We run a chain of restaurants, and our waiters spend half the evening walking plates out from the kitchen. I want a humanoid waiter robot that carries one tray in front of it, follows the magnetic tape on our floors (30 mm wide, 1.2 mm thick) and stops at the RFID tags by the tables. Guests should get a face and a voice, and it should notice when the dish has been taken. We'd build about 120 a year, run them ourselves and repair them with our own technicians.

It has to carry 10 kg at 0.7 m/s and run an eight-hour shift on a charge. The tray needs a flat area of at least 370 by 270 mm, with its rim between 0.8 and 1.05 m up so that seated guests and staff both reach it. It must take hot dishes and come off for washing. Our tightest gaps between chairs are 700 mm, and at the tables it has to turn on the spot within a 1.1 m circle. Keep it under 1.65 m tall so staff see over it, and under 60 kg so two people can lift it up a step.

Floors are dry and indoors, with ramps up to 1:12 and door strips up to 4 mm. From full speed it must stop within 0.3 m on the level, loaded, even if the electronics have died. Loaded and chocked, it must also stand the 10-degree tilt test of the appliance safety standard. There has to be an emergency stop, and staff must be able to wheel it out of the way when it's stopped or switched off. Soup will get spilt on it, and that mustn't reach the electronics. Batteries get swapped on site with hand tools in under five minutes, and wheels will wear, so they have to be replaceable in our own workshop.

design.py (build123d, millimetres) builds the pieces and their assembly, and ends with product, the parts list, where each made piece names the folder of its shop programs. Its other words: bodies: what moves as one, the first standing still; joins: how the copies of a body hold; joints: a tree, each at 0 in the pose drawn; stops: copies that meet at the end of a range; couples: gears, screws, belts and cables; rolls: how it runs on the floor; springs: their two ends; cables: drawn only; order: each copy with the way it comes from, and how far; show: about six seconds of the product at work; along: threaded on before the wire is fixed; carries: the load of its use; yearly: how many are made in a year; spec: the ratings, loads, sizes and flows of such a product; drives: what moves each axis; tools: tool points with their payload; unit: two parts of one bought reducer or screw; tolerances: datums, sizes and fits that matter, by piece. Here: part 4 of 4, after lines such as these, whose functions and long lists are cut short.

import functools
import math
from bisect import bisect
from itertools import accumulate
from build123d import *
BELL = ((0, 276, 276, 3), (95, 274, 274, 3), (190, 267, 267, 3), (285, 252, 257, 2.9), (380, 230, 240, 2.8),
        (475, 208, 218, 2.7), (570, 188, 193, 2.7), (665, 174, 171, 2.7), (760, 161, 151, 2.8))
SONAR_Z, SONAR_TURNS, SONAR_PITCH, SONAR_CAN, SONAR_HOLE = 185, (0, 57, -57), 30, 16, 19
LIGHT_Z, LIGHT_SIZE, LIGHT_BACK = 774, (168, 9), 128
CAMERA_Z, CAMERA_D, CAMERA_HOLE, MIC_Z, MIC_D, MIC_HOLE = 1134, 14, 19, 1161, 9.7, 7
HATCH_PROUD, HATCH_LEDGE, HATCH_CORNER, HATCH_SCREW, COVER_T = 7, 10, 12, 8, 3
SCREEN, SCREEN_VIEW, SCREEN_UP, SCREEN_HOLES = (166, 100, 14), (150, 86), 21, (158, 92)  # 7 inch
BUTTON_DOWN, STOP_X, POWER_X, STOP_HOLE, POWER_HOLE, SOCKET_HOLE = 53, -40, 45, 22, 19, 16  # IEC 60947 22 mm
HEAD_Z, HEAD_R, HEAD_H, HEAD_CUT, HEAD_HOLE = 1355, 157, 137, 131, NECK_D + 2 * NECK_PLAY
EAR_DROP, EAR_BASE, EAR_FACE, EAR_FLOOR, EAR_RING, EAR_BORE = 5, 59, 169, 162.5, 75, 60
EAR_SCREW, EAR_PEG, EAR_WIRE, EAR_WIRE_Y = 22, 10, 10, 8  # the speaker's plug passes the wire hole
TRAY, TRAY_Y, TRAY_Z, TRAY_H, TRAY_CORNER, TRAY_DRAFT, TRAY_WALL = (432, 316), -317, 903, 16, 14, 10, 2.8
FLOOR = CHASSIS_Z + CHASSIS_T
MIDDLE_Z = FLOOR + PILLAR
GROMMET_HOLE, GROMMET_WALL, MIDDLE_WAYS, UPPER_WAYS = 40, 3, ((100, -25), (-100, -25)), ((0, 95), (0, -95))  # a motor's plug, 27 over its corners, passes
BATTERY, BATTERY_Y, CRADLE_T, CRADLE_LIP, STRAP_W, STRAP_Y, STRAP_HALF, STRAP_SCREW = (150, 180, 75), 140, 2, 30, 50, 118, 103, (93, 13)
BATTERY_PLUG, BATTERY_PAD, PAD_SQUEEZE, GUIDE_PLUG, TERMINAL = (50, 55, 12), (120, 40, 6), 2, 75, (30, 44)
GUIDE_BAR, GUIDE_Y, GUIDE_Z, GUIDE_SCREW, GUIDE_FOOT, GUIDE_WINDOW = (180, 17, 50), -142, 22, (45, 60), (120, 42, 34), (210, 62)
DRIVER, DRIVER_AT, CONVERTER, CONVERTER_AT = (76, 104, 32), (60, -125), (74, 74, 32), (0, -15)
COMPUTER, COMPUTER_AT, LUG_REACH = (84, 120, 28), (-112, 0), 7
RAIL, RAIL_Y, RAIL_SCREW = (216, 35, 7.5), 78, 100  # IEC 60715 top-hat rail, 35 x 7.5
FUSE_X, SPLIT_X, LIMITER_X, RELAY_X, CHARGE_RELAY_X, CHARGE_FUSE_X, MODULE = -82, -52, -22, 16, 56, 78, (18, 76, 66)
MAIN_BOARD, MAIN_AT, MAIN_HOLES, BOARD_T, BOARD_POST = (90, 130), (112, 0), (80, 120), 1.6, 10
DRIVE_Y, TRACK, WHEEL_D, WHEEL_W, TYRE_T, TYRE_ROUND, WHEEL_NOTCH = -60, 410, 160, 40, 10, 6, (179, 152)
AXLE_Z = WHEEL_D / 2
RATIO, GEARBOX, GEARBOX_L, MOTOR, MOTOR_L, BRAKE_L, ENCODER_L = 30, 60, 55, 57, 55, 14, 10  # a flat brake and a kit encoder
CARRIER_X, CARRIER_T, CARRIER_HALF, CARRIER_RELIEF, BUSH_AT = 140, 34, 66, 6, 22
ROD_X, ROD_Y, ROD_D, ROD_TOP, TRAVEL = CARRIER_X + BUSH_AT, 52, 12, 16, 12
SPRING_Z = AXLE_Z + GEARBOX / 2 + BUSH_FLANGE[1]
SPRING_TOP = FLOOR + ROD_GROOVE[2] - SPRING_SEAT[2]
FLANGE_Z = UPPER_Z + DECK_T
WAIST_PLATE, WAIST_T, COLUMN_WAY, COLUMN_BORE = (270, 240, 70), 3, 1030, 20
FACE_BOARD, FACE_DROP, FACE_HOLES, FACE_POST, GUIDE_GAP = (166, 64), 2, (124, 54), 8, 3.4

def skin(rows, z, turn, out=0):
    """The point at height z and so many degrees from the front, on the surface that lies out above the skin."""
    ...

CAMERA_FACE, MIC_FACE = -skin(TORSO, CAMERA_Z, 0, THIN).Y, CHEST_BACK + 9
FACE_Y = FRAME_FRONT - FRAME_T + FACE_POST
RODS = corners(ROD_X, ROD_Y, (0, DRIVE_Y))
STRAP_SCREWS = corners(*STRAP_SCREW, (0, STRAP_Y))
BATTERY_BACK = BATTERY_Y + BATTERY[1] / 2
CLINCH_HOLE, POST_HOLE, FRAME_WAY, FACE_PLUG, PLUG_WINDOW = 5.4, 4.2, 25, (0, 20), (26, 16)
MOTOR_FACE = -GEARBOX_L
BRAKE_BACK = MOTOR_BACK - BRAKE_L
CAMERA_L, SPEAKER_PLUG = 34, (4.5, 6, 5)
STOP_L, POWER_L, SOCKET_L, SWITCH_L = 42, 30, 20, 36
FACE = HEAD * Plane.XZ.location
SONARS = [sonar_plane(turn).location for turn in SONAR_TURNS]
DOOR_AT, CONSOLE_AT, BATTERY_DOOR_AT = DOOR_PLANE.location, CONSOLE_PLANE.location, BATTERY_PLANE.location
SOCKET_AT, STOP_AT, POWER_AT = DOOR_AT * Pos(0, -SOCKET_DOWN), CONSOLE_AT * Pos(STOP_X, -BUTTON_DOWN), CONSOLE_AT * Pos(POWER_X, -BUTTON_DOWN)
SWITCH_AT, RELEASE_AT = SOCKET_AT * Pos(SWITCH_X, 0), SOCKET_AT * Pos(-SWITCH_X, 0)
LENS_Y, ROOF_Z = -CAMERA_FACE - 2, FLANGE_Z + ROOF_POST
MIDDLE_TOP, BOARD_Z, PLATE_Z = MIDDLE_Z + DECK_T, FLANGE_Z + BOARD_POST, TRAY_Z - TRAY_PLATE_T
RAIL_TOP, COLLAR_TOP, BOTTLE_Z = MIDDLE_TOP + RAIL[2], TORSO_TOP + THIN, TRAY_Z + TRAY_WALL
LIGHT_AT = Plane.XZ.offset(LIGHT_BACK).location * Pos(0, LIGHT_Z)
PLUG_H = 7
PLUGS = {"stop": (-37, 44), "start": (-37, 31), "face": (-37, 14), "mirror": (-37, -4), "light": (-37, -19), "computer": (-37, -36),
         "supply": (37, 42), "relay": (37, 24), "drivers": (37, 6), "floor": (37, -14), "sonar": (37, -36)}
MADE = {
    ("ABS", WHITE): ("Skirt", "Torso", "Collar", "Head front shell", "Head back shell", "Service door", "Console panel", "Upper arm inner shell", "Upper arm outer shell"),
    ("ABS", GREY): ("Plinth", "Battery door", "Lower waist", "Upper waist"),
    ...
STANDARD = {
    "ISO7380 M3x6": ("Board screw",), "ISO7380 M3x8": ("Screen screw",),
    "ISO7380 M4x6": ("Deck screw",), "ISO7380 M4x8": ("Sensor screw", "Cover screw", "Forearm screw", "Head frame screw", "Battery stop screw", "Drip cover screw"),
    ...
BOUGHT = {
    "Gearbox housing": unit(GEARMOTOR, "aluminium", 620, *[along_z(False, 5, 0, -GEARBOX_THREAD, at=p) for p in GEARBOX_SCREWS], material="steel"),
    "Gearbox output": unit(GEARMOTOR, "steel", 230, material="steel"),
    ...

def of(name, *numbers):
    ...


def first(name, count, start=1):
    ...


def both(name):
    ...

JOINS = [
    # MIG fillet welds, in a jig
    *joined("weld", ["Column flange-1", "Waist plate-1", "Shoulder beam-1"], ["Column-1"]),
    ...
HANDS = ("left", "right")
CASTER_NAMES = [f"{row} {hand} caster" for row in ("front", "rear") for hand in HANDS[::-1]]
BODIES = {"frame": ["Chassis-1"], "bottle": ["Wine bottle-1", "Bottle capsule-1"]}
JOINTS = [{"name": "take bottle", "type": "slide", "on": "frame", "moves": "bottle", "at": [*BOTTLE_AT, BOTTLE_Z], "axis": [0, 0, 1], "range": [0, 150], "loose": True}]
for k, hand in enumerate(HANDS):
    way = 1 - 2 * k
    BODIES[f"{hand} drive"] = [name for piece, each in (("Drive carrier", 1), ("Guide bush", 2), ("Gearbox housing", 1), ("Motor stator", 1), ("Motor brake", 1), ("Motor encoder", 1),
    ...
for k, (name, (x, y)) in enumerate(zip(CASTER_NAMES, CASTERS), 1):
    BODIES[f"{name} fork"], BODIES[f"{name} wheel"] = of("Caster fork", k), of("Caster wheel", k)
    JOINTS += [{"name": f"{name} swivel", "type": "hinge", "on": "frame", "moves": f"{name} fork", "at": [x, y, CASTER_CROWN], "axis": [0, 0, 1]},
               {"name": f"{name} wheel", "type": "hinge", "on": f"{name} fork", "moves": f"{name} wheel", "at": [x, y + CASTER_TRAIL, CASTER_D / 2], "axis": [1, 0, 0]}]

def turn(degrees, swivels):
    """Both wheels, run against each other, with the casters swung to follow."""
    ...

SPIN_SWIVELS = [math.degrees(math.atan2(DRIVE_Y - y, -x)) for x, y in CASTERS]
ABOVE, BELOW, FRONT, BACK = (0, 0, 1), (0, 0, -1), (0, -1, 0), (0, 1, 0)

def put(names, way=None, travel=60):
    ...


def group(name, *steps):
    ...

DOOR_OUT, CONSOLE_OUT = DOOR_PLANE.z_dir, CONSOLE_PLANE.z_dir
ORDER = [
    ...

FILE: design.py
    group("console", put("Console panel-1"), put("Touch screen-1", -CONSOLE_OUT, 20), put(first("Screen screw", 4), CONSOLE_OUT, 20),
          put(["Emergency stop button-1", "Start button-1"], CONSOLE_OUT), put(["Stop nut-1", "Start nut-1"], -CONSOLE_OUT)),
    put("@console", CONSOLE_OUT), put(first("Cover screw", 4, 5), CONSOLE_OUT, 20),
    group("door", put("Service door-1"), put(["Charge socket-1", "Main switch-1", "Brake release switch-1"], DOOR_OUT), put(["Socket nut-1", *both("Switch nut")], -DOOR_OUT),
          put("Socket cap-1", DOOR_OUT, 20)),
    put("@door", DOOR_OUT), put(first("Cover screw", 4), DOOR_OUT, 20),
    group("battery stop", put("Battery stop-1"), put(of("Clinch nut", 5, 6), FRONT), put("Battery pad-2", FRONT, 20)),
    group("battery door", put("Battery door-1"), put("@battery stop", FRONT, 20), put(both("Battery stop screw"), BACK, 20)),
    put("Battery-1", BACK, 260), put("@battery door", BACK, 80), put(first("Cover screw", 4, 9), BACK, 40),
    group("tray", put("Tray-1"), put(first("Tray foot", 4), BELOW, 20)),
    put("@tray", ABOVE, 30), put(["Wine bottle-1", "Bottle capsule-1"], ABOVE, 30),
]

# ---------------------------------------------------------------- Cables

BEND = 4  # radius, in diameters

# Cable ties hold the looms to pillars and column, beside each plug and grommet; they are not drawn


def cable(d, colour, *points, onto="frame"):
    """Straight runs between the points, bent round at each corner; the last run lies on the body onto."""
    points = [Vector(p) for p in points]
    ways = [(b - a).normalized() for a, b in zip(points, points[1:])]
    through = [(points[0], ways[0])]
    for corner, before, after in zip(points[1:], ways, ways[1:]):
        back = BEND * d * math.tan(math.radians(before.get_angle(after)) / 2)
        through += [(corner - before * back, before), (corner + after * back, after)]
    through.append((points[-1], ways[-1]))
    return {"d": d, "finish": f"{colour} rubber",
            "through": [["frame" if k < len(through) - 2 else onto, list(p), list(way)] for k, (p, way) in enumerate(through)]}


def rise(plug, z):
    """A plug that faces up, and the point above it where its cable turns."""
    return [plug, (plug[0], plug[1], z)]


def drop(z, plug):
    return rise(plug, z)[::-1]


def behind(place, depth, run, x=0, y=0):
    """The last run to a plug that lies depth behind a panel."""
    return [(place * Pos(x, y, -depth - more)).position for more in (run, 0)]


def terminal(x, row):
    return x, RAIL_Y + row * TERMINAL[0], RAIL_TOP + TERMINAL[1]


def socket(size, at, deck, column, row):
    return at[0] + column * (size[0] / 2 - 7), at[1] + row * size[1] / 3.5, deck + size[2] + 8


def driver(side, column, row):
    """Column 1 is the outer one."""
    return socket(DRIVER, (side * DRIVER_AT[0], DRIVER_AT[1]), MIDDLE_TOP, side * column, row)


def converter(column, row):
    return socket(CONVERTER, CONVERTER_AT, MIDDLE_TOP, column, row)


def computer(column, row, shift=0):
    return socket(COMPUTER, (COMPUTER_AT[0], COMPUTER_AT[1] + shift), FLANGE_Z, column, row)


def board(name, shift=0, up=0):
    return MAIN_AT[0] + PLUGS[name][0], MAIN_AT[1] + PLUGS[name][1] + shift, BOARD_Z + BOARD_T + up


def battery(x, bend):
    """Out of a socket in the battery's back, and up between deck and plinth."""
    y, z = BATTERY_BACK + BATTERY_PLUG[2], FLOOR + CRADLE_T + BATTERY_PLUG[1]
    return [(x, y, z), (x, y + bend, z), (x, BATTERY_BACK, MIDDLE_Z)]


def slack(x, y, run, low, high):
    """A hanging loop, which lets a cover come off with its leads plugged in."""
    return [(x, y, high), (x, y, low), (x, y + run, low)]


def down(way, x, y, high, low):
    """Down through a grommet, off its middle by x and y."""
    return [(way[0] + x, way[1] + y, z) for z in (high, low)]


def up_column(x, y, low, high):
    """Under the drip cover to the column, and up its front or back in a lane of its own."""
    return [(x, y, low), (x, y, high)]


def to_head(x, y, low, top):
    """Up the column's front, in at its grommet, and on through the neck."""
    return [*up_column(x, -LANE - 4, low, COLUMN_WAY), (x, y, COLUMN_WAY), (x, y, top)]


def link(d, colour, start, end, z):
    """A bow between two terminals or plugs that face up."""
    return cable(d, colour, *rise(start, z), *drop(z, end))


def to_door(place, depth, pole=0):
    """A hanging loop behind the service door, and up to a switch or socket in it."""
    return [*slack(place.position.X + pole, 140, 42, 245, 318), *behind(place, depth - COVER_T, 32, x=-pole)]


REAR_WAY, FRONT_WAY = UPPER_WAYS
TWIN = (("red", 1.25), ("black", -1.25))  # two loose cores side by side
POLE, EAR_Z, LOOM_Z, LANE = MODULE[0] / 2, HEAD_Z - EAR_DROP, 480, 35
MOTOR_PLUG = (CARRIER_X + MOTOR_FACE - MOTOR_L / 2, AXLE_Z + MOTOR / 2 + 10)
BRAKE_PLUG, ENCODER_PLUG = ((CARRIER_X + BRAKE_BACK + shift, AXLE_Z + 32) for shift in (BRAKE_L / 2, -ENCODER_L / 2))
DRIVE_POLE, COIL, BRAKE_POLE = RELAY_X - 2 * POLE, RELAY_X, RELAY_X + 2 * POLE
POWER_CABLES = [
    cable(3.5, "red", *battery(-BATTERY_PLUG[0] - 4, 19), (-90, 200, 330), *drop(330, terminal(FUSE_X, -1))),
    cable(3.5, "red", *rise(terminal(FUSE_X, 1), 318), *to_door(SWITCH_AT, SWITCH_L, -5)),
    cable(3.5, "red", *rise(terminal(SPLIT_X - POLE, 1), 318), *to_door(SWITCH_AT, SWITCH_L, 5)),
    cable(2.5, "green", *rise(terminal(SPLIT_X + POLE + 4, 1), 284), *drop(284, (*STRAP_SCREWS[3], FLOOR + 2 * CRADLE_T + 3))),
    cable(3.5, "black", *battery(-BATTERY_PLUG[0] + 4, 19), (-25, 200, 300), *drop(300, terminal(SPLIT_X + POLE - 2, 1))),
    link(3.5, "red", terminal(SPLIT_X - POLE, -1), terminal(LIMITER_X, -1), 312),
    link(3, "red", terminal(LIMITER_X - 3, 1), terminal(DRIVE_POLE + 3, 1), 298),
    link(3, "black", terminal(SPLIT_X + POLE, -1), terminal(DRIVE_POLE, -1), 298),
    link(5, "black", terminal(SPLIT_X, -1), converter(-1, 1), 292),
    cable(5, "black", *rise(converter(1, 1), 352), *down(REAR_WAY, 6, -4, 352, 465), *drop(465, board("supply"))),
    cable(4, "black", *rise(converter(1, 0), 364), *down(REAR_WAY, -7, -4, 364, 465), *drop(465, computer(-1, 1))),
]
CHARGE_CABLES = [
    cable(5, "black", *battery(BATTERY_PLUG[0], 28), (CHARGE_FUSE_X, 200, 305), *drop(305, terminal(CHARGE_FUSE_X, 1))),
    link(2.5, "red", terminal(CHARGE_FUSE_X + 3, -1), terminal(CHARGE_RELAY_X + 3, -1), 286),
    cable(5, "black", *rise(terminal(CHARGE_RELAY_X, 1), 318), *to_door(SOCKET_AT, SOCKET_L)),
]
STOP_CABLES = [
    cable(3, "blue", *rise(board("relay"), 490), *down(REAR_WAY, 5, 7, 490, 346), *drop(346, terminal(CHARGE_RELAY_X + 5, 1))),
    link(2.5, "blue", terminal(CHARGE_RELAY_X - 3, -1), terminal(COIL + 3, -1), 290),
    cable(3, "grey", *rise(board("mirror"), 452), *down(REAR_WAY, -4, 7, 452, 335), *drop(335, terminal(COIL + 8, 1))),
    link(3, "red", terminal(CHARGE_FUSE_X - 3, -1), terminal(BRAKE_POLE, -1), 304),
    cable(5, "black", *rise(terminal(COIL, 1), 318), *to_door(RELEASE_AT, SWITCH_L)),
]
DRIVE_CABLES = [
    cable(4, "purple", *rise(board("drivers"), 450), *down(FRONT_WAY, 7, 0, 450, 330), *drop(330, driver(1, -1, -1))),
    link(4, "purple", driver(1, -1, 0), driver(-1, -1, 0), 290),
]
for side, hand in zip((1, -1), HANDS):
    way = (side * MIDDLE_WAYS[0][0], MIDDLE_WAYS[0][1])
    DRIVE_CABLES += [
        link(6, "black", terminal(DRIVE_POLE + 4 * side, -1), driver(side, -1, 1), 325),
        cable(6, "orange", *rise(driver(side, 1, 1), 295), *down(way, 0, -4, 295, 175), *drop(175, (side * MOTOR_PLUG[0], DRIVE_Y, MOTOR_PLUG[1])), onto=f"{hand} drive"),
        cable(4, "green", *rise(driver(side, 1, 0), 308), *down(way, -7 * side, 3, 308, 195), *drop(195, (side * ENCODER_PLUG[0], DRIVE_Y, ENCODER_PLUG[1])), onto=f"{hand} drive"),
        cable(3, "black", *rise(terminal(BRAKE_POLE + 4 * side, 1), 334), *down(way, 8 * side, 2, 334, 185), *drop(185, (side * BRAKE_PLUG[0], DRIVE_Y, BRAKE_PLUG[1])), onto=f"{hand} drive"),
    ]
# The sonars' lead is clipped inside the skirt and lifts off with it. It ends in a loop at the service door, from where it is plugged into the main board.
SONAR_WAY = [skin(BELL, z, angle, -12) for z, angle in ((440, 150), (430, 120), (415, 90), (370, 55), (300, 25), (250, 0))]
SENSOR_CABLES = [
    cable(4, "grey", *rise(board("floor", 2), 480), *down(FRONT_WAY, -7, 0, 480, 365), *down(MIDDLE_WAYS[1], 0, 9, 365, 145), *drop(145, (-GUIDE_PLUG, GUIDE_Y, GUIDE_Z + GUIDE_BAR[2] + 10))),
    cable(4, "grey", *rise(board("floor", -3), 492), *down(FRONT_WAY, 0, 7, 492, 365), *down(MIDDLE_WAYS[0], 0, 9, 365, 145), *drop(145, (0, 0, FLOOR + 10))),
    cable(4, "grey", *rise(board("sonar"), 470), (100, 70, 470), (50, 160, 470), *SONAR_WAY, *behind(SONARS[0], 24, 33)),
    *[cable(3, "grey", *behind(SONARS[0], 24, 20, x=4 * side)[::-1], (side * 150, -195, SONAR_Z), *behind(sonar, 24, 30)) for side, sonar in zip((1, -1), SONARS[1:])],
    link(3, "grey", board("computer"), computer(-1, -1), 502),
    *[cable(1.5, colour, *rise(board("light", shift, PLUG_H), LOOM_Z + shift), *up_column(20 + shift, -LANE - 10, LOOM_Z + shift, LIGHT_Z + shift), *behind(LIGHT_AT, 2, 30, 50, shift))
      for colour, shift in TWIN],
]
BODY_CABLES = [
    cable(4, "red", *rise(board("stop"), LOOM_Z), *up_column(3, LANE, LOOM_Z, 1000), *slack(-STOP_X, 42, 40, 860, 1000), *behind(STOP_AT, STOP_L - COVER_T, 30)),
    cable(3, "black", *rise(board("start"), LOOM_Z - 8), *up_column(-3, LANE, LOOM_Z - 8, 980), *slack(-POWER_X, 36, 55, 860, 980), *behind(POWER_AT, POWER_L - COVER_T, 30)),
    cable(5, "black", *rise(computer(1, 1), LOOM_Z), *up_column(-10, LANE, LOOM_Z, 1060), (-55, 60, 1060), (-55, 60, 900), (0, 98, 900), *behind(CONSOLE_AT, SCREEN[2] + 8, 30, y=SCREEN_UP - 10)),
    cable(4, "black", *rise(board("face"), LOOM_Z - 14), (45, -LANE - 4, LOOM_Z - 14), *to_head(3, -3, LOOM_Z - 14, HEAD_Z), *behind(FACE, -FACE_Y, 50, FACE_PLUG[0], FACE_PLUG[1] - FACE_DROP)),
    cable(3, "black", *rise(computer(1, 0), LOOM_Z + 8), *up_column(-16, -LANE, LOOM_Z + 8, 1040), (0, -65, 1090), (0, -65, CAMERA_Z), (0, LENS_Y + CAMERA_L, CAMERA_Z)),
    *[cable(1.5, colour, *rise(computer(1, -1, 6 + shift), LOOM_Z + 2 + shift), *up_column(shift - 11, -LANE, LOOM_Z + 2 + shift, 1040),
            (shift, -52, 1090), (shift, -52, MIC_Z), (shift, 5 - MIC_FACE, MIC_Z)) for colour, shift in TWIN],
    *[cable(1.5, colour, *rise(computer(1, -1, y + shift), z + shift), *to_head(x + shift, shift - 4, z + shift, EAR_Z + up),
            (side * 100, shift - EAR_WIRE_Y, EAR_Z), (side * (EAR_FLOOR - SPEAKER_PLUG[2]), shift - EAR_WIRE_Y, EAR_Z))
      for side, x, y, z, up in ((1, -1.5, 0, LOOM_Z - 4, 16), (-1, -6.5, -6, LOOM_Z - 10, 0)) for colour, shift in TWIN],
]

product = {
    "name": "Restaurant waiter robot",
    "yearly": 120,
    "pieces": {**{name: {"folder": name.lower().replace(" ", "_"), "material": material, "finish": finish} for (material, finish), names in MADE.items() for name in names},
               **{name: {"bought": size} for size, names in STANDARD.items() for name in names}, **BOUGHT},
    "bodies": BODIES,
    "joins": JOINS,
    "joints": JOINTS,
    "stops": [{"joint": f"{hand} suspension", "at": at, "between": between} for k, hand in enumerate(HANDS)
              for at, between in ((TRAVEL, [f"Guide bush-{2 * k + 1}", f"Guide rod-{2 + k}"]), (-TRAVEL, [f"Drive carrier-{k + 1}", f"Buffer-{2 + k}"]))],
    "couples": [{"follows": f"{hand} rotor", "drive": f"{hand} wheel", "ratio": RATIO, "between": [f"Motor rotor-{k}", f"Gearbox output-{k}"], "unit": True} for k, hand in enumerate(HANDS, 1)],
    "springs": [{"copy": f"Suspension spring-{k}", "from": ["frame", [x, y, SPRING_TOP]], "to": [f"{HANDS[x < 0]} drive", [x, y, SPRING_Z]]} for k, (x, y) in enumerate(RODS, 1)],
    # 0.19 N m at the motor, 30:1, 90% through the gears; 600 degrees a second is 0.84 m/s, of which the controller uses 0.7
    "drives": [{"joint": f"{hand} wheel", "by": [f"Motor stator-{k}", f"Motor rotor-{k}"], "rated": 5, "peak": 12, "speed": 600, "brake": True} for k, hand in enumerate(HANDS, 1)],
    "rolls": {"along": [0, -1, 0], "wheels": [*([f"{hand} wheel", f"Tyre-{k}"] for k, hand in enumerate(HANDS, 1)),
                                              *([f"{name} wheel", f"Caster wheel-{k}"] for k, name in enumerate(CASTER_NAMES, 1))]},
    "tools": [{"on": "Tray-1", "at": [0, TRAY_Y, BOTTLE_Z], "payload_kg": 10}],
    "carries": [{"on": ["Tray-1"], "newtons": 100}],
    # Rails
    #   24 V, 16 A: battery, 20 A fuse, main switch, distribution block (2.5 mm2 cores). The battery's minus is bonded to the chassis (green).
    #   24 V drives, 2 x 7 A peak: distribution block, inrush limiter (27 A at most), the drive relay's first pole, each servo driver (2 x 1.5 mm2).
    #   24 V, 6 A, for charging and brakes: the battery's second socket and the charge fuse (1 mm2 cores).
    #     The charger's plug bridges pole 3 to minus and so pulls in the charge relay; without the plug, the socket's plus pin is dead.
    #     The relay's coil returns by pole 3, and is fed by a 1N4007 from the charge fuse and another from the socket's plus pin, so the charger
    #     pulls it in even when the battery has cut itself off. Both diodes sit in the relay's terminals and are not drawn
    #   12 V, 5 A: distribution block, converter; from there the main board (1 A) and the computer with its screen (1.3 A).
    #   5 V, 1 A and 3.3 V, 0.1 A: made on the main board.
    # Drivers and inputs
    #   Each wheel motor: its servo driver, by the orange cable (phases, Hall sensors); each encoder by the green one.
    #   Servo drivers: main board, by CAN and the enable line (purple), looped through from left to right. In service they brake into the battery.
    #   Both brakes, 0.2 A each with a varistor: charge fuse, the drive relay's second pole, the stop button's third contact, brake release switch,
    #     thin black cables. The third contact's two cores run from the relay in the grey cable, across the main board, and on in the red one.
    #     They have no tie to the drivers' bus, so a coasting motor can't hold them open.
    #   Brake release switch (six cores to the drive relay's terminals): it feeds the brakes past the relay, even with the main switch off or the stop
    #     pressed, so that the robot can be wheeled away. The robot parks itself with a tenth of its charge left for that.
    #   Drive relay's coil: 12 V, the stop button's first contact (red cable), break contacts of charge relay and release switch (blue), main board.
    #     So the robot can't drive while it is plugged in or its brakes are released by hand.
    #   The stop button's second contact feeds the drivers' enable line: their bridges go off even if the relay welds, and pump nothing into the cut-off bus.
    #   The main board reads that line and the relay's mirror contact (grey); it closes the relay only if it has seen it open, and after the start button.
    #   Guide sensor, tag reader and three ultrasonic sensors: main board, by 12 V and RS-485 (grey).
    #   Waist light and face board: switched 12 V outputs of the main board.
    #   Touch screen, camera, microphone and two speakers: computer, up the column; the computer talks to the main board by a serial line.
    #   The camera in the chest is the tray monitor: the whole tray lies 33 to 82 degrees below its axis.
    "cables": POWER_CABLES + CHARGE_CABLES + STOP_CABLES + DRIVE_CABLES + SENSOR_CABLES + BODY_CABLES,
    "order": ORDER,
    "tolerances": {"together": [["Arm link", "Shoulder block"], ["Arm link", "Forearm bar"]]},
    "show": [{"light": True, "seconds": 0.5}, {"move": {"roll": 700}, "seconds": 2},
             {"move": {"left suspension": TRAVEL, "right suspension": TRAVEL}, "seconds": 0.3}, {"move": {"left suspension": 0, "right suspension": 0}, "seconds": 0.3},
             {"move": {"take bottle": 150}, "seconds": 1}, {"move": turn(180, SPIN_SWIVELS), "seconds": 1},
             {"move": {**turn(0, [180] * 4), "roll": 0}, "seconds": 2}],
    "spec": {"grams": 57000, "volts": 24, "watts": 55, "run_hours": 8},
}
